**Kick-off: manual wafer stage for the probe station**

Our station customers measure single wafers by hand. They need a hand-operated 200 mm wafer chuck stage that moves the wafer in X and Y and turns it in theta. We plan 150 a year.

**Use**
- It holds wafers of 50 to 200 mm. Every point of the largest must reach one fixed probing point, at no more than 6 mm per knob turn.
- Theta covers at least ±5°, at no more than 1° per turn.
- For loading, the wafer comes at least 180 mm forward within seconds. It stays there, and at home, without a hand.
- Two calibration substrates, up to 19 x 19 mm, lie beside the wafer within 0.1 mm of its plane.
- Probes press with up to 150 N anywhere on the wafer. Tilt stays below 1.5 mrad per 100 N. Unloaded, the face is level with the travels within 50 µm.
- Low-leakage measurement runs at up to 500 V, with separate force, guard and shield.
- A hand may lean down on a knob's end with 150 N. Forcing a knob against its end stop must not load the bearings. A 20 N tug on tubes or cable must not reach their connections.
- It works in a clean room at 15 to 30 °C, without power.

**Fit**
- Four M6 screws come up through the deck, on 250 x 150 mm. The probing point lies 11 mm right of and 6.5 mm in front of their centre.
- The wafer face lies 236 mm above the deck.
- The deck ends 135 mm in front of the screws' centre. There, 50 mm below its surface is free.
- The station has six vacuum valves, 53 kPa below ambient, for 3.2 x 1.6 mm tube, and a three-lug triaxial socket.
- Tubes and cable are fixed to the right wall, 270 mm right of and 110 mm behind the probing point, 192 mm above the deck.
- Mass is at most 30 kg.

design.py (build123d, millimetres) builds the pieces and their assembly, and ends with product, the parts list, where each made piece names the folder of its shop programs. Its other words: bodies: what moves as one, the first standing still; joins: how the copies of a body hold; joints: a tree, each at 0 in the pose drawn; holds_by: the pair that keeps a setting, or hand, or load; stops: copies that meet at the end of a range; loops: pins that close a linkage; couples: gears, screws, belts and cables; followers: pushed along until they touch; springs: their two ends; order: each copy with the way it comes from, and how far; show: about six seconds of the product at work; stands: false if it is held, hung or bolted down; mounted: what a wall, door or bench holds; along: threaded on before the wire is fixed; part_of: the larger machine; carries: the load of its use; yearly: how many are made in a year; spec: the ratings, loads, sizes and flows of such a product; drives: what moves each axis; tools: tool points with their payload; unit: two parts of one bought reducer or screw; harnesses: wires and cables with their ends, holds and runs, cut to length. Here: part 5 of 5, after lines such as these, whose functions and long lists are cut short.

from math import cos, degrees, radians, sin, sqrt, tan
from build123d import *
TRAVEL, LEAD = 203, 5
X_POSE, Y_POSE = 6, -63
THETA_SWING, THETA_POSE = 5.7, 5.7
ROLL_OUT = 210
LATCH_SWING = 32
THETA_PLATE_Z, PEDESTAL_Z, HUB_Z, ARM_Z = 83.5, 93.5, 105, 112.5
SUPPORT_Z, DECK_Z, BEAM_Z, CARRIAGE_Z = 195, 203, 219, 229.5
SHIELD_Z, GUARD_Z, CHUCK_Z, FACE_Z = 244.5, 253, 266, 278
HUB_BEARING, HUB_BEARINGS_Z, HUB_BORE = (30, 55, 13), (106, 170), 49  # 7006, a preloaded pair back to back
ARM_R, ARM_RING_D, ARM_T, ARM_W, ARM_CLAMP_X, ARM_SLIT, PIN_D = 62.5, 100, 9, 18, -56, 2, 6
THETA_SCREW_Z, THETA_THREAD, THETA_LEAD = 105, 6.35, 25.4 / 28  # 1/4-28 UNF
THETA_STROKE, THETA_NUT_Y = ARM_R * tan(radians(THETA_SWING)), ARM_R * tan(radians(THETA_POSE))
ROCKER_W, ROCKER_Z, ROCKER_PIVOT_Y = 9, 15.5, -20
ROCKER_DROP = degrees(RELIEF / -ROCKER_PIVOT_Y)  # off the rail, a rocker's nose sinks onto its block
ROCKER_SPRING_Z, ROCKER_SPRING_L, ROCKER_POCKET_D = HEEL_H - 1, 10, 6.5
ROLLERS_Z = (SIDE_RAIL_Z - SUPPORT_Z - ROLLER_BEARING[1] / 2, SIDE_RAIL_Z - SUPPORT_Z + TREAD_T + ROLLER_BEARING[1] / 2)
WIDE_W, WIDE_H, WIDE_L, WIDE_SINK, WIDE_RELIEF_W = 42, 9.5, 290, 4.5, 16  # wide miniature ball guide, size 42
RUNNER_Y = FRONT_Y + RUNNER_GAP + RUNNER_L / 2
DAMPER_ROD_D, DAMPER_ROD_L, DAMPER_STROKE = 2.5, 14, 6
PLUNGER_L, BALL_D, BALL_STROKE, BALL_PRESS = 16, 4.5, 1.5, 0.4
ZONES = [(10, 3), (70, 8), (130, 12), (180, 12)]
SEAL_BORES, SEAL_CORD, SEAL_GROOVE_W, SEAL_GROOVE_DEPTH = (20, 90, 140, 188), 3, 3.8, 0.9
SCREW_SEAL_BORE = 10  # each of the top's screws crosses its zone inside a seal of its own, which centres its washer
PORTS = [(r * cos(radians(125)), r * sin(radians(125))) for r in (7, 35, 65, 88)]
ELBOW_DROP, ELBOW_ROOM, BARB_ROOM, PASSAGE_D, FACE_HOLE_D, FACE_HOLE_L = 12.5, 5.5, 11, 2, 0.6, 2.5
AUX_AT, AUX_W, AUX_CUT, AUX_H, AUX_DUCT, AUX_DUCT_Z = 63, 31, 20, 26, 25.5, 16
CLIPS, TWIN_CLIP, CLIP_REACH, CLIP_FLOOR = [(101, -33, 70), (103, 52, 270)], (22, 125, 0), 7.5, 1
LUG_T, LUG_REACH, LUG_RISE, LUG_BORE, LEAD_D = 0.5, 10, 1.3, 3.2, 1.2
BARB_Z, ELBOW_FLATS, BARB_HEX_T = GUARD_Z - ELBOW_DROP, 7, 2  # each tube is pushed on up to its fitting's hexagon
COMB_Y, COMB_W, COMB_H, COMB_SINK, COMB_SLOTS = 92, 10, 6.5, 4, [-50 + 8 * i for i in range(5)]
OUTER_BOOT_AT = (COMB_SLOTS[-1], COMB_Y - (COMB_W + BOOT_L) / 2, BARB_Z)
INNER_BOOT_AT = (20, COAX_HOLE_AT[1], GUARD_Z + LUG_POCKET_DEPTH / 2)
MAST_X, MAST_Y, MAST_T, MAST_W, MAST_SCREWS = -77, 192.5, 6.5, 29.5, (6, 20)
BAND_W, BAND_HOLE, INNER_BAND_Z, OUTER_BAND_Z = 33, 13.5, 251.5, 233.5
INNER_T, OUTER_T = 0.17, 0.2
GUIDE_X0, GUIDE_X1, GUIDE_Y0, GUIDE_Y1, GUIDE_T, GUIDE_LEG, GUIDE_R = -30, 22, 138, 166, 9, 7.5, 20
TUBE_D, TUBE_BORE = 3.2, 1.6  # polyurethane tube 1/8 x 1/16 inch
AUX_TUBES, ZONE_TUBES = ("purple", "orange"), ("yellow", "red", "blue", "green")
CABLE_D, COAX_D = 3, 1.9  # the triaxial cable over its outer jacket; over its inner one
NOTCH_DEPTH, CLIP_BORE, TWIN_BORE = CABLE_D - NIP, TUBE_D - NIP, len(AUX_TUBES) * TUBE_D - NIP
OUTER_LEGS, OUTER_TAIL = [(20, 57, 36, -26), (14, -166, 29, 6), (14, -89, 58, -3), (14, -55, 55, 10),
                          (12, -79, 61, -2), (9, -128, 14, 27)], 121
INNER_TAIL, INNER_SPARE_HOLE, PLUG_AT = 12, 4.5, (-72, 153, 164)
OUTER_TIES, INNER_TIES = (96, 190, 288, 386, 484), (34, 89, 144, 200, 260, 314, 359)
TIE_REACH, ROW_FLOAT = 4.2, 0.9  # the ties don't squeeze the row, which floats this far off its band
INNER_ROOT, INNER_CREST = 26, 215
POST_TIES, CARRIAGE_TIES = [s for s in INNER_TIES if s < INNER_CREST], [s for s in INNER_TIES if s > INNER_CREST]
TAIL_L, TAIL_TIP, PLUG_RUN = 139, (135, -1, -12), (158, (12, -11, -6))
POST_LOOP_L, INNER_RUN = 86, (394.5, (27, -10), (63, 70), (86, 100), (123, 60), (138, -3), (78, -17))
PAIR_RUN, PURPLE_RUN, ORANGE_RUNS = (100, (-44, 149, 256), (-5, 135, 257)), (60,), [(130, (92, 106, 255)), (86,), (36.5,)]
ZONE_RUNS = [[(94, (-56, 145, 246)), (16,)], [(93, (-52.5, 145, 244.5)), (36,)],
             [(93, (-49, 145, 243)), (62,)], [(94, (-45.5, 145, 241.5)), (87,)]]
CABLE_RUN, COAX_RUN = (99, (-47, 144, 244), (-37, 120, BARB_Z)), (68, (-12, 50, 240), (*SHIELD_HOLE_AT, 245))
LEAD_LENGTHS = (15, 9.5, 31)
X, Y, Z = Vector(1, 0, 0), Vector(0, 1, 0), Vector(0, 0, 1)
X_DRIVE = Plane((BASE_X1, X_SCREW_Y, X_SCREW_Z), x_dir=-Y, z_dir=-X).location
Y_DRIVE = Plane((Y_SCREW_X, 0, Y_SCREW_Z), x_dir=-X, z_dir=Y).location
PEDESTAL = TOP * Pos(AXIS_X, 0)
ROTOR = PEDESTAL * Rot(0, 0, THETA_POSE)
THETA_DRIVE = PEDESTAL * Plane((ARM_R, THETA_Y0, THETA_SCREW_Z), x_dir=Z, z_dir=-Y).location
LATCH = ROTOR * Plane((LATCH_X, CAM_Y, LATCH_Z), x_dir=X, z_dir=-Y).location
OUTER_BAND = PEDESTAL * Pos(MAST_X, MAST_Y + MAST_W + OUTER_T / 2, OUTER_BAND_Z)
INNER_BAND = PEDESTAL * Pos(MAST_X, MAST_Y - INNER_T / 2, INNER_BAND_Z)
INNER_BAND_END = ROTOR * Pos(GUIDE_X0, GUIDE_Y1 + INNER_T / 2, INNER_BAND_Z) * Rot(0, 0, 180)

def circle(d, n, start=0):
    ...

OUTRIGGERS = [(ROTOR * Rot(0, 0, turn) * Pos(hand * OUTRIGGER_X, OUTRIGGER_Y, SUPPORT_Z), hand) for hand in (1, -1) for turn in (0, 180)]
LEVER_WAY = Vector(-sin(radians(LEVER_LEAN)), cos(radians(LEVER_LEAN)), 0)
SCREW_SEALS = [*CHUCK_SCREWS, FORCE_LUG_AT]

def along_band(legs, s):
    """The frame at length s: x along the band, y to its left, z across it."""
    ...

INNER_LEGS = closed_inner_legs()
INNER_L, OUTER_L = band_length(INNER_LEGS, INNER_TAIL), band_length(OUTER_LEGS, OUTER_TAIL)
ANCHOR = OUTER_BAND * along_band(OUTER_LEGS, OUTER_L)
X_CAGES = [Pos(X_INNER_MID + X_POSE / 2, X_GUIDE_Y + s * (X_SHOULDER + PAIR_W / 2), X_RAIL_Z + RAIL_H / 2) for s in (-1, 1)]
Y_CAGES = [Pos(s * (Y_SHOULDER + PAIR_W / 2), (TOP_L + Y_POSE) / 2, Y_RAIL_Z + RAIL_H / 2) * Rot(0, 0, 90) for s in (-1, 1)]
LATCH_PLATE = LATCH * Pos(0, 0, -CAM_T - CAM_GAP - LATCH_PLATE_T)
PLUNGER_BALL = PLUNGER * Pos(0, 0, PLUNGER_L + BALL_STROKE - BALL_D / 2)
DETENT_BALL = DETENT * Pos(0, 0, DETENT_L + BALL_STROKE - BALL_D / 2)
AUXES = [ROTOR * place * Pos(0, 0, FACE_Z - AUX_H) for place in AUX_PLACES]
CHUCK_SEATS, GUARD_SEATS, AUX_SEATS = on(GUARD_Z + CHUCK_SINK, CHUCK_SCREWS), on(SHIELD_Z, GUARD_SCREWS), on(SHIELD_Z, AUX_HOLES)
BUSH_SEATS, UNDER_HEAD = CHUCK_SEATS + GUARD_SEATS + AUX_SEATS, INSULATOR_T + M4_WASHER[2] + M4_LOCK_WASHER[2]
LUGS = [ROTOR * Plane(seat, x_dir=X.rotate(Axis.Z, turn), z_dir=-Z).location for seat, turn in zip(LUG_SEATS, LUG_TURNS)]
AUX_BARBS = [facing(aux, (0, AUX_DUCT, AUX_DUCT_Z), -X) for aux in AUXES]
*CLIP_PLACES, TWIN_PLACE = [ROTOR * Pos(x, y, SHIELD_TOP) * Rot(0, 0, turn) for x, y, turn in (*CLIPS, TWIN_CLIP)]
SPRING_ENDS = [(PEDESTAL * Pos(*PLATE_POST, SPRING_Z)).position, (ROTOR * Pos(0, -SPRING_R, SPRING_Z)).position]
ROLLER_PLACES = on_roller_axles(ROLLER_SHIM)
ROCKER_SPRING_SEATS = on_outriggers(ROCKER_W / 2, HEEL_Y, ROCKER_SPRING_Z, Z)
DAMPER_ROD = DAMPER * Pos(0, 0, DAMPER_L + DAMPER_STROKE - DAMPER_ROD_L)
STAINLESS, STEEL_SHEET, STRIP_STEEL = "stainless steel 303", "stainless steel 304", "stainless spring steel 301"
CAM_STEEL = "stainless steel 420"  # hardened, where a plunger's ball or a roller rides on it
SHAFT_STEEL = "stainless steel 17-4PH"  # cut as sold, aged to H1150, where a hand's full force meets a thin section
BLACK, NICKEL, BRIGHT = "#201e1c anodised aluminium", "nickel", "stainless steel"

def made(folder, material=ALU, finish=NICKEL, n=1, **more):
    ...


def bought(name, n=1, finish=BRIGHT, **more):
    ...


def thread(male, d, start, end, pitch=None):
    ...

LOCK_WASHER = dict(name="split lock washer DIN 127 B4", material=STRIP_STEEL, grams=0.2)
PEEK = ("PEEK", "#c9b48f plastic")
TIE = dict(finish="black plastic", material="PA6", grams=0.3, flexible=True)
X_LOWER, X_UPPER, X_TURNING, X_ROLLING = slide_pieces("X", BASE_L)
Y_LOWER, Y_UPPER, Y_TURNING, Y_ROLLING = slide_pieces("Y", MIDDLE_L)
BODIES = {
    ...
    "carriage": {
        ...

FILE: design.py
        "Levelling spring": bought("disc spring stack 14 x 7.2 x 0.5, 11 discs, free length 9.9", 3, material="spring steel", grams=4.9),
        "Levelling bush": made("levelling_bush", *PEEK, 3), "Levelling screw": bought("ISO7380 M5x12", 3),
        "Shield plate": made("shield_plate"), "Guard disc": made("guard_disc"), "Chuck top": made("chuck_top", finish="gold"),
        "Guard cover": made("guard_cover", STEEL_SHEET, BRIGHT),

        **{f"{zone} seal": bought(f"ORING {bore}x{SEAL_CORD}", 1, "#a8452f rubber", material="silicone")
           for zone, bore in zip(("Centre", "Inner", "Middle", "Outer"), SEAL_BORES)},
        "Screw seal": bought(f"ORING {SCREW_SEAL_BORE}x{SEAL_CORD}", len(SCREW_SEALS), "#a8452f rubber", material="silicone"),
        "Ceramic washer": bought("alumina washer 6 x 10 x 1.5, lapped, matched to 0.001", len(CHUCK_SEATS), "white ceramic",
                                 material="ceramic Al2O3", grams=0.3),
        "Insulating spacer": made("insulating_spacer", *PEEK, 3), "Insulating bush": made("insulating_bush", *PEEK, len(CHUCK_SEATS)),
        "Shield bush": made("shield_bush", *PEEK, len(GUARD_SEATS + AUX_SEATS)),
        "Chuck washer": bought("ISO7089 M4", len(BUSH_SEATS)), "Chuck lock washer": bought(**LOCK_WASHER, n=len(BUSH_SEATS)),
        "Chuck screw": bought("ISO7380 M4x16", len(CHUCK_SEATS)), "Guard screw": bought("ISO7380 M4x18", len(GUARD_SEATS)),
        "Aux screw": bought("ISO7380 M4x16", len(AUX_SEATS)), "Force sleeve": made("force_sleeve", "brass C360"),
        "Ring lug": bought("crimp ring terminal M3 for AWG 26 to 22", 3, "tin", material="copper", grams=0.3),
        "Force lug screw": bought("ISO7380 M3x16"), "Guard lug screw": bought("ISO7380 M3x4"), "Shield lug screw": bought("ISO7380 M3x6"),
        "Tube comb": made("tube_comb", "acetal (POM)", "white plastic"), "Comb screw": bought("ISO4762 M3x8", 2),
        "Zone elbow": bought("adjustable all-plastic barbed elbow fitting M5 with gasket, for 1.6 bore tube", 4, "white plastic",
                             material="acetal (POM)", grams=1, threads=[thread(True, 5, 0, 4)]),
        "Aux shim": made("aux_shim", "PTFE", "white plastic", 2), "Aux chuck": made("aux_chuck", STAINLESS, "steel", 2),
        "Fence": made("fence", STEEL_SHEET, "steel", 4), "Fence screw": bought("ISO7380 M2.5x5", 4),
        "Aux barb": bought("barbed fitting M3 with gasket, for 1.6 bore tube", 2, NICKEL, material="brass C360",
                           grams=0.5, threads=[thread(True, 3, 0, -3)]),
        "Duct plug": bought("screw plug M5 with seal", 2, "brass", material="brass C360", grams=1.5, threads=[thread(True, 5, 0, -3.5)]),
        "Tube clip": bought("nylon P-clip 3.2", 2, "white plastic", material="PA6", grams=0.3),
        "Twin tube clip": bought("nylon P-clip 6.4", 1, "white plastic", material="PA6", grams=0.4),
        "Clip screw": bought("ISO7380 M3x8", 3),
        "Guide foot": made("guide_foot"), "Guide foot screw": bought("ISO4762 M3x12", 2),
        "Tube guide": made("tube_guide"), "Tube guide screw": bought("ISO4762 M3x12", 2),
        "Carriage band screw": bought("ISO7380 M2.5x6", 2),
        "Carriage tie": bought("cable tie 2.4 x 100", len(CARRIAGE_TIES), **TIE)},
    "latch": {"Latch shaft": made("latch_shaft", SHAFT_STEEL, BRIGHT), "Latch lever": made("latch_lever", SHAFT_STEEL, BRIGHT),
              "Latch cam": made("latch_cam", CAM_STEEL, BRIGHT), "Latch clip": bought("DIN6799 5"),
              "Cam pin": bought("slotted spring pin ISO 8752 2.5 x 16", material=STRIP_STEEL, grams=0.4, flexible=True)},
}
PIECES = {name: piece for body in (*BODIES.values(), X_ROLLING, Y_ROLLING) for name, piece in body.items()}


def each(name, *numbers):
    """The named copies of a piece, or all of them."""
    return [f"{name}-{i}" for i in numbers or range(1, PIECES[name][0] + 1)]


def point(frame, *place):
    return list((frame * Pos(*place)).position)


def heading(frame, way):
    return (frame * Pos(way)).position - frame.position


def put(what, way=None, travel=40):
    """A step: what is a piece's name, a group's name after @, or a list of copies."""
    step = {"put": what if isinstance(what, list) else [what] if what[0] == "@" else each(what)}
    return step if way is None else {**step, "from": list(way), "travel": travel}


def group(name, steps, way, travel):
    return [{"group": name, "steps": steps}, put("@" + name, way, travel)]


def bearing(name, number):
    return each(f"{name} bearing inner", number) + each(f"{name} bearing outer", number)


def guide_steps(a, way):
    return [put(each(f"{a} inner rail") + each(f"{a} roller cage") + each(f"{a} outer rail"), Z, 100), put(f"{a} inner rail screw", Z),
            *[put(each(f"{a} inner end screw", *n) + each(f"{a} outer end screw", *n), way * s, 15)
              for s, n in ((-1, (1, 2)), (1, (3, 4)))]]


def drive_steps(a, inward):
    return [put(f"{a} fixed block"), put(bearing(f"{a} fixed", 1), inward), put(bearing(f"{a} fixed", 2), inward),
            put(f"{a} bearing retainer", inward), put(f"{a} retainer screw", inward),
            *group(f"{a} screw set", [
                put([f"{a} {name}-1" for name in ("lead screw", "lead nut", "nut spring", "nut collar")]),
                *[put(each(f"{a} {name}", n), way, 70) for n, way in ((1, -inward), (2, inward)) for name in ("buffer", "screw stop")],
                put(each(f"{a} lock nut", 2), inward, 60)], inward, 60),
            put(f"{a} screw spacer", -inward), put(each(f"{a} lock nut", 1), -inward),
            put(f"{a} nut bracket", inward, 300), put(f"{a} nut screw", -inward, 15),
            *group(f"{a} float end", [put(f"{a} float block"), put(f"{a} float bush", inward)], inward, 80)]


RIGHT, REAR = heading(ROTOR, X), heading(ROTOR, Y)
SIDES = ((RIGHT, (1, 4)), (-RIGHT, (2, 3)))
UPPER = len(OUTRIGGERS)  # the rollers on the rockers are numbered after those on the blocks
ROLLER_BLOCKS = each("Right roller block") + each("Left roller block")
RUNNER = each("Runner block") + each("Runner wiper") + each("Wiper screw")


def outrigger_steps(i, block):
    inward = -RIGHT if i in SIDES[0][1] else RIGHT
    return group(f"outrigger {i}", [
        put([block]), put(each("Rocker spring", i), Z), put(each("Rocker", i), Z), put(each("Rocker pivot", i), inward),
        put(each("Roller shim", i, i + UPPER), inward), put(bearing("Roller", i), inward), put(bearing("Roller", i + UPPER), inward),
        put(each("Roller screw", i, i + UPPER), inward)], -inward, 40)


ORDER = [
    put("Base plate"), put("X block dowel", -Y), *guide_steps("X", X),
    *group("x drive", drive_steps("X", -X), -Y, 60), put("X block screw", -Y, 90),
    *group("middle", [put("Middle plate"), put("X bracket dowel", -Z),
                      *group("y drive", drive_steps("Y", Y), Z, 80), put("Y block screw", -Z)], Z, 80),
    put("X outer rail screw", Z), put("X preload screw", Y), put("X bracket screw", -Z, 25),
    *guide_steps("Y", Y),
    put("Top plate", Z, 80), put("Y outer rail screw", Z), put("Y preload screw", -X, 12), put("Y bracket screw", -X, 18),
    put("Theta plate dowel", Z),
    *group("pedestal", [
        put("Theta plate"), put("Theta post", Z), put("Theta post screw", -Z),
        put("Theta block dowel", Z), put("Theta block", Z), put("Theta block screw", Z),
        put("Theta nut", Z),
        *group("theta spindle", [
            put("Theta flange"), put(each("Theta bush", 1), Y), put(each("Theta bush", 2), -Y), put(bearing("Theta", 2), -Y),
            put("Theta screw", -Y, 110), put(bearing("Theta", 1), Y, 70), put("Theta screw spacer", Y, 70),
            put("Theta lock nut", Y, 70)], -Y, 100),
        put("Flange screw", -Y, 70), put("Theta stop nut", Y, 20), put("Theta knob", -Y, 80),
        put(each("Theta knob screw", 1), Z), put(each("Theta knob screw", 2), -X),
        *group("hub", [put("Hub"), put(bearing("Hub", 1), -Z), put("Bearing spacer", Z, 100), put(bearing("Hub", 2), Z),
                       put("Theta arm", -Z), put("Arm clamp screw", REAR), put("Arm spring post", Z)], Z, 100),
        put("Post nut", Z), put("Plate spring post", Z), put("Theta spring", Z), put("Cover standoff", Z)], Z, 80),
    put("Theta plate screw", Z),
    put("Harness insulator", Z), put("Harness bracket", Z), put("Bracket bush", Z), put("Harness bracket screw", Z),
    put("X cover", -Y, 80), put("X cover screw", -Y), put("Label", -Y), put("Y cover", Z, 80), put("Y cover screw", -X),
    put(each("X knob", 1), X), put(each("X knob", 2), -X), put(each("X knob screw", 1, 4), Z, 20), put(each("X knob screw", 2, 3), -Y, 20),
    put("Y knob", -Y), put(each("Y knob screw", 1), -X, 20), put(each("Y knob screw", 2), -Z, 16), put("Shaft cap", Y),
    *group("support", [
        put("Support plate"), *[put(each("Roller block dowel", *n), way) for way, n in SIDES],
        *[step for i, block in enumerate(ROLLER_BLOCKS, 1) for step in outrigger_steps(i, block)],
        *[put(each(f"Roller block {name}", *n), way) for name in ("washer", "lock washer", "screw") for way, n in SIDES],
        put("Damper block", Z), put("Damper block screw", -Z), put(["Damper-1", "Damper rod-1"], -REAR, 80), put("Damper nut", -REAR),
        put("Home stop dowel", Z), put("Home stop", Z), put("Home stop screw", Z), put(["Detent plunger-1", "Detent ball-1"], -Z),
        put("Latch keeper", -REAR), put("Keeper screw", -REAR), put(["Spring plunger-1", "Plunger ball-1"], -REAR)], Z, 40),
    put("Hub screw", Z),
    *group("beam", [
        put("Rail beam"), put(each("Wide rail") + RUNNER, -Z), put(each("Wide rail screw")[:-4], -Z),
        {**put(each("Wide rail screw")[-4:], -Z), "aside": {copy: list(REAR * 100) for copy in RUNNER}},
        put("Out dog", RIGHT), put("Out dog screw", RIGHT)], Z, 60),
    {"put": each("Runner screw"), "path": [list(Z * -25), list(REAR * -160)]},
    put("Pedestal cover", -Y, 320), put("Pedestal cover screw", Z, 12), put("Side rail", -REAR, 220),
    *group("carriage plate", [
        put("Carriage plate"), put("Levelling post", -Z), put("Home dog dowel", -Z), put("Home dog", -Z),
        put(each("Carriage screw", 5, 6), Z)], Z, 60),
    put(each("Carriage screw", *range(1, 5), *range(7, 13)), Z),
    *group("latch", [
        put("Latch shaft"), put("Latch lever", heading(LATCH, LEVER_WAY)), put("Latch cam", REAR), put("Cam pin", -RIGHT),
        put("Latch wave washer", REAR), put("Latch plate", REAR), put("Latch stop pin", REAR), put("Latch clip", -Z, 20)], -REAR, 50),
    put("Latch plate screw", -REAR), put("Levelling spring", Z), put("Levelling seat", Z),
    *group("chuck", [
        put("Guard disc"), put([f"{zone} seal-1" for zone in ("Centre", "Inner", "Middle", "Outer")], Z),
        put("Screw seal", Z), put("Ceramic washer", Z), put("Chuck top", Z), put("Insulating bush", -Z),
        *[put(each(name)[:len(CHUCK_SEATS)], -Z) for name in ("Chuck washer", "Chuck lock washer")], put("Chuck screw", -Z),
        put("Force sleeve", -Z), put(each("Ring lug", 1, 2), -Z), put(["Force lug screw-1", "Guard lug screw-1"], -Z),
        put("Guard cover", -Z), put("Zone elbow", -Z),
        put("Insulating spacer", -Z), put("Shield plate", -Z), put("Aux shim", Z),
        *[step for i, (across, out) in enumerate(((RIGHT, REAR), (-REAR, RIGHT)), 1) for step in group(f"aux {i}", [
            put(each("Aux chuck", i)), put(each("Aux barb", i), -across), put(each("Duct plug", i), -out),
            *[put(each(name, n), way) for n, way in ((2 * i - 1, out), (2 * i, across)) for name in ("Fence", "Fence screw")]], Z, 40)],
        put("Shield bush", -Z), *[put(each(name)[len(CHUCK_SEATS):], -Z) for name in ("Chuck washer", "Chuck lock washer")],
        put("Guard screw", -Z), put("Aux screw", -Z), put(each("Ring lug", 3), -Z), put("Shield lug screw", -Z),
        put("Tube comb", -Z), put("Comb screw", -Z),
        put(each("Tube clip") + each("Twin tube clip"), Z), put("Clip screw", Z),
        *[put(name, REAR) for name in ("Guide foot", "Guide foot screw", "Tube guide", "Tube guide screw")]], Z, 60),
    put("Levelling bush", Z), put("Levelling screw", Z),
    put("Harness arm", Y), put("Harness arm screw", Z, 14), put("Harness post", -X), put("Harness post screw", -X),
    put("Inner band", Z, 60), put("Inner band screw", -Y, 12), put("Carriage band screw", REAR, 12),
    put("Outer band", Z, 100), put(each("Outer band screw", 1, 2), Y),
    *group("anchor", [
        put("Anchor clamp"), put("Anchor plate", heading(ANCHOR, X)), put("Anchor screw", heading(ANCHOR, -X)),
        put("Anchor strip", heading(ANCHOR, Y)), put("Strip screw", heading(ANCHOR, Y))], heading(ANCHOR, -Y), 10),
    # These two are tightened with the band in its working curve, which draws 5 of the row in from the tails; travel then asks no more
    put(each("Outer band screw", 3, 4), heading(ANCHOR, Y)),
    {"put": each("Inner tie") + each("Carriage tie") + each("Outer tie"), "in_place": "tied"}, put("Triax plug", Y),
]


# ======== Wiring
# No power is drawn. The station's six valves give vacuum, 53 kPa below ambient at 3.4 L/min, and the instrument gives up to 500 V.
#   purple, orange              rear and front auxiliary chuck
#   yellow, red, blue, green    zones 180, 130, 70 and 10
#   plug 1, core                FORCE, to the chuck top
#   plug 2, inner screen        GUARD, to the guard disc; it goes round the core right into the guard's pocket
#   plug 3, outer screen        SHIELD, to the shield plate
NETS, LEAD_COLOURS, LEAD_SIZE, AMPS = ("FORCE", "GUARD", "SHIELD"), ("red", "white", "black"), "AWG26 PTFE 600 V", 0.1
CORES = [[net, str(pin), str(pin), colour, AMPS] for pin, (net, colour) in enumerate(zip(NETS, LEAD_COLOURS), 1)]
LEAD_BOOTS = ("inner boot", "inner boot", "outer boot")
# What holds the row on each band: the hold's name, its piece, the piece that closes it, and its place along the band
OUTER_HOLDS = [("anchor", "Anchor clamp-1", "Outer band screw-3", OUTER_L - MAST_T / 2),
               *[(f"tie {n}", f"Outer tie-{n}", f"Outer tie-{n}", s) for n, s in enumerate(OUTER_TIES, 1)][::-1],
               ("post rear", "Harness post-1", "Outer band screw-1", MAST_T / 2)]
INNER_HOLDS = [("post front", "Harness post-1", "Inner band screw-1", MAST_T / 2),
               ("guide", "Tube guide-1", "Carriage band screw-1", INNER_L - GUIDE_LEG / 2)]


def hold(by, after, frame):
    """The run goes along the frame's x, and a flat one has its width along z."""
    return {"by": by, "after": after, "at": list(frame.position), "along": list(heading(frame, X)), "row": list(heading(frame, -Z))}


def harness_end(by, frame, place, way, **more):
    return {"by": by, "at": point(frame, *place), "along" if by == "strip" else "out": list(heading(frame, way)), **more}


def on_outer_band(s, gap):
    return OUTER_BAND * along_band(OUTER_LEGS, s) * Rot(0, 0, 180) * Pos(0, (OUTER_T + TUBE_D) / 2 + gap)


def on_inner_band(s):
    return INNER_BAND * along_band(INNER_LEGS, s) * Pos(0, (INNER_T + TUBE_D) / 2)


def outer_run(steps=6):
    """From the anchor along the outer band, tie by tie, to the post."""
    via = ["anchor"]
    for (*_, start), (name, *_, stop) in zip(OUTER_HOLDS, OUTER_HOLDS[1:]):
        places = [on_outer_band(start + (stop - start) * i / steps, ROW_FLOAT).position for i in range(steps + 1)]
        via += [round(Edge.make_spline(places).length, 1), *map(list, places[1:-1]), name]
    return via


def led(names, runs, frame=ROTOR):
    """Ends and holds in turn, with the runs between them."""
    via = [names[0]]
    for name, (length, *places) in zip(names[1:], runs):
        via += [length, *[point(frame, *place) for place in places], name]
    return via


def tube(colour):
    return {"kind": f"{colour} PU hose {TUBE_D}x{TUBE_BORE}", "d": TUBE_D, "from": "valves", "to": f"{colour} barb"}


HARNESS = {
    # The lugs of force and guard are threaded through shield and cover first; the chuck is wired on the bench, face down
    "name": "Chuck", "after": "Guard lug screw-1",
    "ends": {
        "valves": harness_end("open", ANCHOR, TAIL_TIP, -X, body="y slide", row=list(heading(ANCHOR, -Z))),
        **{f"{colour} barb": harness_end("fitting", barb, (0, 0, BARB_HEX_T), Z, on=copy, after="Comb screw-1")
           for colour, barb, copy in zip(AUX_TUBES, AUX_BARBS, each("Aux barb"))},
        **{f"{colour} barb": harness_end("fitting", ROTOR, (x, y + ELBOW_FLATS / 2, BARB_Z), Y, on=copy, after="Shield lug screw-1")
           for colour, (x, y), copy in zip(ZONE_TUBES[::-1], PORTS, each("Zone elbow"))},
        "plug": harness_end("triaxial BNC", PEDESTAL, PLUG_AT, Z, on="Triax plug-1", drawn="Triax plug-1", after="Triax plug-1"),
        "outer boot": harness_end("strip", ROTOR, OUTER_BOOT_AT, -Y, body="carriage"),
        "inner boot": harness_end("strip", ROTOR, INNER_BOOT_AT, X, body="carriage"),
        **{net.lower(): harness_end("ring M3", lug, (LUG_REACH, 0, LUG_RISE), X, drawn=copy,
                                    on=f"{net.title()} lug screw-1", after=f"{net.title()} lug screw-1")
           for net, lug, copy in zip(NETS, LUGS, each("Ring lug"))}},
    "holds": {
        **{name: hold(by, after, on_outer_band(s, ROW_FLOAT if s in OUTER_TIES else 0)) for name, by, after, s in OUTER_HOLDS},
        **{name: hold(by, after, on_inner_band(s)) for name, by, after, s in INNER_HOLDS},
        "twin clip": hold("Twin tube clip-1", "Clip screw-3", TWIN_PLACE * Pos(0, 0, CLIP_FLOOR + TWIN_BORE / 2)),
        **{f"clip {n}": hold(f"Tube clip-{n}", f"Clip screw-{n}", clip * Pos(0, 0, CLIP_FLOOR + CLIP_BORE / 2))
           for n, clip in enumerate(CLIP_PLACES, 1)},
        **{f"{name} comb": hold("Tube comb-1", "Comb screw-1", ROTOR * Pos(x, COMB_Y, BARB_Z) * Rot(0, 0, -90))
           for name, x in zip((*ZONE_TUBES, "cable"), COMB_SLOTS)}},
    "runs": [
        {"via": ["valves", TAIL_L, *outer_run(), POST_LOOP_L, *led(["post front", "guide"], [INNER_RUN], INNER_BAND)], "cover": "bonded"},
        {"via": led(["guide", "twin clip"], [PAIR_RUN]), "cover": "bonded"},
        led(["twin clip", "purple barb"], [PURPLE_RUN]), led(["twin clip", "clip 2", "clip 1", "orange barb"], ORANGE_RUNS),
        *[led(["guide", f"{colour} comb", f"{colour} barb"], runs) for colour, runs in zip(ZONE_TUBES, ZONE_RUNS)],
        led(["anchor", "plug"], [PLUG_RUN], ANCHOR),
        led(["guide", "cable comb", "outer boot", "inner boot"], [CABLE_RUN, (COMB_Y - OUTER_BOOT_AT[1],), COAX_RUN]),
        *[[boot, length, net.lower()] for net, boot, length in zip(NETS, LEAD_BOOTS, LEAD_LENGTHS)]],
    "cables": [*map(tube, AUX_TUBES + ZONE_TUBES[:1]),
               {"kind": "low-noise triaxial coax", "d": CABLE_D, "from": "plug", "to": "outer boot", "cores": CORES},
               *map(tube, ZONE_TUBES[1:]),
               {"kind": "white inner coax of the same cable", "d": COAX_D, "from": "outer boot", "to": "inner boot", "cores": CORES[:2]}],
    "wires": [[net, f"{boot}.{pin}", f"{net.lower()}.1", f"{LEAD_SIZE} {colour}", amps]
              for (net, pin, _, colour, amps), boot in zip(CORES, LEAD_BOOTS)],
}


def slide_joints(a, lower, way, pose, drive, cages):
    span = [-TRAVEL / 2 - pose, TRAVEL / 2 - pose]
    return [{"name": f"{a} axis", "type": "slide", "on": lower, "moves": f"{a} slide", "at": list(cages[0].position), "axis": list(way),
             "range": span, "holds_by": [f"{a.upper()} lead nut-1", f"{a.upper()} lead screw-1"]},
            {"name": f"{a} knob", "type": "hinge", "on": lower, "moves": f"{a} screw", "at": list(drive.position), "axis": list(-way)},
            *[{"name": f"{a} cage {i}", "type": "slide", "on": lower, "moves": f"{a} cage {i}",
               "at": list(cage.position), "axis": list(way),
               "range": [end / 2 for end in span]} for i, cage in enumerate(cages, 1)]]


ROCKERS = {i: frame for i, (frame, _) in enumerate(OUTRIGGERS, 1)}
TREADS = {n: rail for rail, (_, side) in zip(each("Side rail"), SIDES) for i in side for n in (i, i + UPPER)}
# Each cage, rocker and roller moves by itself
SMALL_BODIES = {
    **{f"{a.lower()} cage {i}": each(f"{a} roller cage", i) for a in "XY" for i in (1, 2)},
    **{f"rocker {i}": [f"Rocker-{i}", *[f"Roller {name}-{i + UPPER}" for name in ("shim", "bearing inner", "screw")]] for i in ROCKERS},
    **{f"roller {n}": each("Roller bearing outer", n) for n in TREADS}}
TAKEN = {copy for body in SMALL_BODIES.values() for copy in body}
NUT_RANGE = [THETA_NUT_Y - THETA_STROKE, THETA_NUT_Y + THETA_STROKE]
KNOB_RANGE = [360 * end / THETA_LEAD for end in NUT_RANGE]
NUT_PIN = point(PEDESTAL, ARM_R, THETA_NUT_Y, ARM_Z + ARM_T / 2)
FACE = point(ROTOR, 0, 0, FACE_Z)
VACUUM_WAYS = [*[(point(ROTOR, *circle(d, n)[0], FACE_Z - 1), point(ROTOR, x, y + 9, GUARD_Z - ELBOW_DROP))
                 for (d, n), (x, y) in zip(ZONES, PORTS)],
               *[(point(aux, AUX_DUCT, AUX_DUCT, AUX_H - 1), point(aux, -6, AUX_DUCT, AUX_DUCT_Z)) for aux in AUXES]]
VACUUM_PIECES = each("Chuck top") + each("Guard disc") + each("Aux chuck")
PROBE_LOAD = 200
DOWELLED = {"X block": "Base", "X bracket": "Middle", "Theta plate": "Top", "Theta block": "Theta",
            "Roller block": "Support", "Home stop": "Support", "Home dog": "Carriage"}

product = {
    "name": "Manual 200 mm wafer chuck stage with X, Y, theta and roll-out",
    "yearly": 150,
    "part_of": "probe station",
    "stands": False,
    "mounted": ["Base plate-1"],
    "pieces": {name: piece for name, (_, piece) in PIECES.items()},
    "bodies": {**{body: [copy for name in pieces for copy in each(name) if copy not in TAKEN] for body, pieces in BODIES.items()},
               **SMALL_BODIES},
    # The cam pin is drawn at its free size, 0.3 over its holes, and closes as it is driven in
    "joins": [["Label-1", "X cover-1", "glue"], ["Shaft cap-1", "Y lead screw-1", "press"], ["Theta arm-1", "Hub-1", "clamp"],
              *[[pin, "Latch plate-1", "press"] for pin in each("Latch stop pin")],
              *[[bush, "Theta flange-1", "press"] for bush in each("Theta bush")],
              *[[post, "Carriage plate-1", "press"] for post in each("Levelling post")],
              *[[pin, f"{plate} plate-1", "press"] for located, plate in DOWELLED.items() for pin in each(f"{located} dowel")],
              *[["Cam pin-1", piece, "press"] for piece in ("Latch cam-1", "Latch shaft-1")],
              *[[f"{a} buffer-{i}", f"{a} screw stop-{i}", "glue"] for a in "XY" for i in (1, 2)],
              # Retaining compound
              ["Latch lever-1", "Latch shaft-1", "glue"], *[[f"{a} float bush-1", f"{a} float block-1", "glue"] for a in "XY"],
              # Thread-locking compound keeps preloads, stops and pivots as they are set
              ["Post nut-1", "Theta post-1", "glue"], *[[f"Theta {nut} nut-1", "Theta screw-1", "glue"] for nut in ("stop", "lock")],
              ["Spring plunger-1", "Latch keeper-1", "glue"], ["Detent plunger-1", "Support plate-1", "glue"],
              *[[screw, f"{a} fixed block-1", "glue"] for a in "XY" for screw in each(f"{a} retainer screw")],
              *[[nut, f"{a} lead screw-1", "glue"] for a in "XY" for nut in each(f"{a} lock nut")],
              *[[pivot, block, "glue"] for pivot, block in zip(each("Rocker pivot"), ROLLER_BLOCKS)],
              *[[screw, f"{plate} plate-1", "glue"]
                for a, plate in (("X", "Middle"), ("Y", "Top")) for screw in each(f"{a} preload screw")],
              *[[ring, "Hub-1", "press"] for ring in each("Hub bearing outer")],
              *[[copy, f"{band} band-1", "tie"] for band in ("Inner", "Outer") for copy in each(f"{band} tie")]],
    "joints": [
        *slide_joints("x", "base", X, X_POSE, X_DRIVE, X_CAGES), *slide_joints("y", "x slide", Y, Y_POSE, Y_DRIVE, Y_CAGES),
        {"name": "theta knob", "type": "hinge", "on": "y slide", "moves": "theta screw", "at": list(THETA_DRIVE.position), "axis": list(Y),
         "range": KNOB_RANGE},
        {"name": "theta nut", "type": "slide", "on": "y slide", "moves": "theta nut",
         "at": point(PEDESTAL, ARM_R, THETA_NUT_Y, THETA_SCREW_Z), "axis": list(-Y), "range": NUT_RANGE},
        {"name": "theta", "type": "hinge", "on": "y slide", "moves": "rotor",
         "at": point(PEDESTAL, 0, 0, HUB_BEARINGS_Z[1]), "axis": list(Z),
         "range": [-THETA_SWING - THETA_POSE, THETA_SWING - THETA_POSE]},
        {"name": "roll-out", "type": "slide", "on": "rotor", "moves": "carriage", "at": point(ROTOR, 0, RUNNER_Y, BEAM_Z - WIDE_H),
         "axis": list(-REAR), "range": [0, ROLL_OUT]},
        {"name": "latch", "type": "hinge", "on": "carriage", "moves": "latch", "at": list(LATCH_PLATE.position), "axis": list(REAR),
         "range": [0, LATCH_SWING], "holds_by": ["Latch wave washer-1", "Latch cam-1"]},
        {"name": "plunger", "type": "slide", "on": "rotor", "moves": "plunger ball", "at": list(PLUNGER_BALL.position), "axis": list(REAR),
         "range": [-BALL_STROKE, 0]},
        {"name": "detent", "type": "slide", "on": "rotor", "moves": "detent ball", "at": list(DETENT_BALL.position), "axis": list(Z),
         "range": [-BALL_STROKE, 0]},
        {"name": "damper", "type": "slide", "on": "rotor", "moves": "damper rod", "at": list(DAMPER_ROD.position), "axis": list(REAR),
         "range": [-DAMPER_STROKE, 0]},
        *[{"name": f"rocker {i}", "type": "hinge", "on": "rotor", "moves": f"rocker {i}",
           "at": point(frame, 0, ROCKER_PIVOT_Y, ROLLERS_Z[1]), "axis": list(heading(frame, -X)), "range": [0, ROCKER_DROP]}
          for i, frame in ROCKERS.items()],
        *[{"name": f"roller {n}", "type": "hinge", "on": "rotor" if n in ROCKERS else f"rocker {n - UPPER}", "moves": f"roller {n}",
           "at": list(place.position), "axis": list(RIGHT)} for n, place in enumerate(ROLLER_PLACES, 1)]],
    "followers": [{"joint": "plunger", "between": ["Plunger ball-1", "Latch cam-1"], "toward": 1},
                  {"joint": "detent", "between": ["Detent ball-1", "Out dog-1"], "toward": 1},
                  {"joint": "damper", "between": ["Damper rod-1", "Out dog-1"], "toward": 1},
                  *[{"joint": f"rocker {i}", "between": [f"Roller bearing outer-{i + UPPER}", TREADS[i]], "toward": 1} for i in ROCKERS]],
    "stops": [
        {"joint": "x axis", "at": TRAVEL / 2 - X_POSE, "between": ["X lead nut-1", "X buffer-1"]},
        {"joint": "x axis", "at": -TRAVEL / 2 - X_POSE, "between": ["X lead nut-1", "X buffer-2"]},
        {"joint": "y axis", "at": -TRAVEL / 2 - Y_POSE, "between": ["Y lead nut-1", "Y buffer-1"]},
        {"joint": "y axis", "at": TRAVEL / 2 - Y_POSE, "between": ["Y lead nut-1", "Y buffer-2"]},
        *[{"joint": "theta nut", "at": end, "between": ["Theta nut-1", stop]}
          for end, stop in zip(NUT_RANGE, ("Theta stop nut-1", "Theta screw-1"))],
        {"joint": "roll-out", "at": 0, "between": ["Home dog-1", "Home stop-1"]},
        {"joint": "roll-out", "at": ROLL_OUT, "between": ["Out dog-1", "Damper-1"]},
        *[{"joint": f"rocker {i}", "at": ROCKER_DROP, "between": [f"Rocker-{i}", block]} for i, block in enumerate(ROLLER_BLOCKS, 1)],
        {"joint": "latch", "at": 0, "between": ["Latch cam-1", "Latch stop pin-1"]},
        {"joint": "latch", "at": LATCH_SWING, "between": ["Latch cam-1", "Latch stop pin-3"]}],
    "couples": [
        *[{"follows": f"{a} knob", "drive": f"{a} axis", "ratio": 360 / LEAD, "unit": True,
           "between": [f"{a.upper()} lead screw-1", f"{a.upper()} lead nut-1"]} for a in "xy"],
        *[{"follows": f"{a} cage {i}", "drive": f"{a} axis", "ratio": 0.5, "friction": True,
           "between": [f"{a.upper()} roller cage-{i}", f"{a.upper()} outer rail-{i}"]} for a in "xy" for i in (1, 2)],
        {"follows": "theta nut", "drive": "theta knob", "ratio": THETA_LEAD / 360, "between": ["Theta nut-1", "Theta screw-1"]}],
    "loops": [{"type": "slot", "between": ["rotor", "theta nut"], "at": NUT_PIN, "axis": list(Z), "along": list(RIGHT)}],
    "springs": [{"copy": "Theta spring-1", "from": ["y slide", list(SPRING_ENDS[0])], "to": ["rotor", list(SPRING_ENDS[1])]},
                *[{"copy": f"Rocker spring-{i}", "from": ["rotor", list(seat.position)],
                   "to": [f"rocker {i}", point(seat, 0, 0, ROCKER_SPRING_L)]} for i, seat in enumerate(ROCKER_SPRING_SEATS, 1)],
                {"copy": "Inner band-1", "from": ["y slide", point(INNER_BAND * along_band(INNER_LEGS, INNER_ROOT), 0, 0, BAND_HOLE)],
                 "to": ["carriage", point(INNER_BAND_END, 0, 0, BAND_HOLE)]}],
    # Shield and bands are insulated from the stage, which is earthed through its four bare mounting threads.
    # With the chuck levelled right down, the heads of the guard's screws stay 2.6 above the carriage.
    "harnesses": [HARNESS],
    "drives": [],  # every axis is worked by hand
    "tools": [{"on": "Chuck top-1", "at": FACE, "payload_kg": 20}],  # the probes' force, not a mass that is carried
    "carries": [{"on": ["Chuck top-1"], "newtons": PROBE_LOAD}],
    "order": ORDER,
    "show": [{"move": {"roll-out": ROLL_OUT}, "seconds": 0.9}, {"move": {"roll-out": 0}, "seconds": 0.9},
             {"move": {"latch": LATCH_SWING}, "seconds": 0.4},
             {"move": {"theta knob": KNOB_RANGE[1]}, "seconds": 0.8}, {"move": {"theta knob": KNOB_RANGE[1] / 2}, "seconds": 0.4},
             {"move": {"y axis": 160}, "seconds": 0.9}, {"move": {"x axis": 90}, "seconds": 0.6},
             {"move": {"x axis": -100, "y axis": 63}, "seconds": 1}, {"move": {"x axis": 0, "y axis": 0}, "seconds": 0.7}],
    "spec": {"grams": 24000,
             "wafer": 200, "range_c": [15, 30], "mates": [["Chuck top-1", "wafer chuck 200", FACE, list(Z)]],
             "vacuum": VACUUM_PIECES, "mbar": 480, "watts": 0,
             "loads": [{"on": "Chuck top-1", "newtons": PROBE_LOAD, "way": list(-Z), "at": point(ROTOR, 0, ZONES[-1][0] / 2, FACE_Z)}],
             "work": [{"drive": "theta knob", "by": "finger", "out": "theta", "travel": 2 * THETA_SWING}],
             "flows": [{"of": "air", "bar": -0.53, "in": face, "out": barb, "bore": 0.5} for face, barb in VACUUM_WAYS]},
}
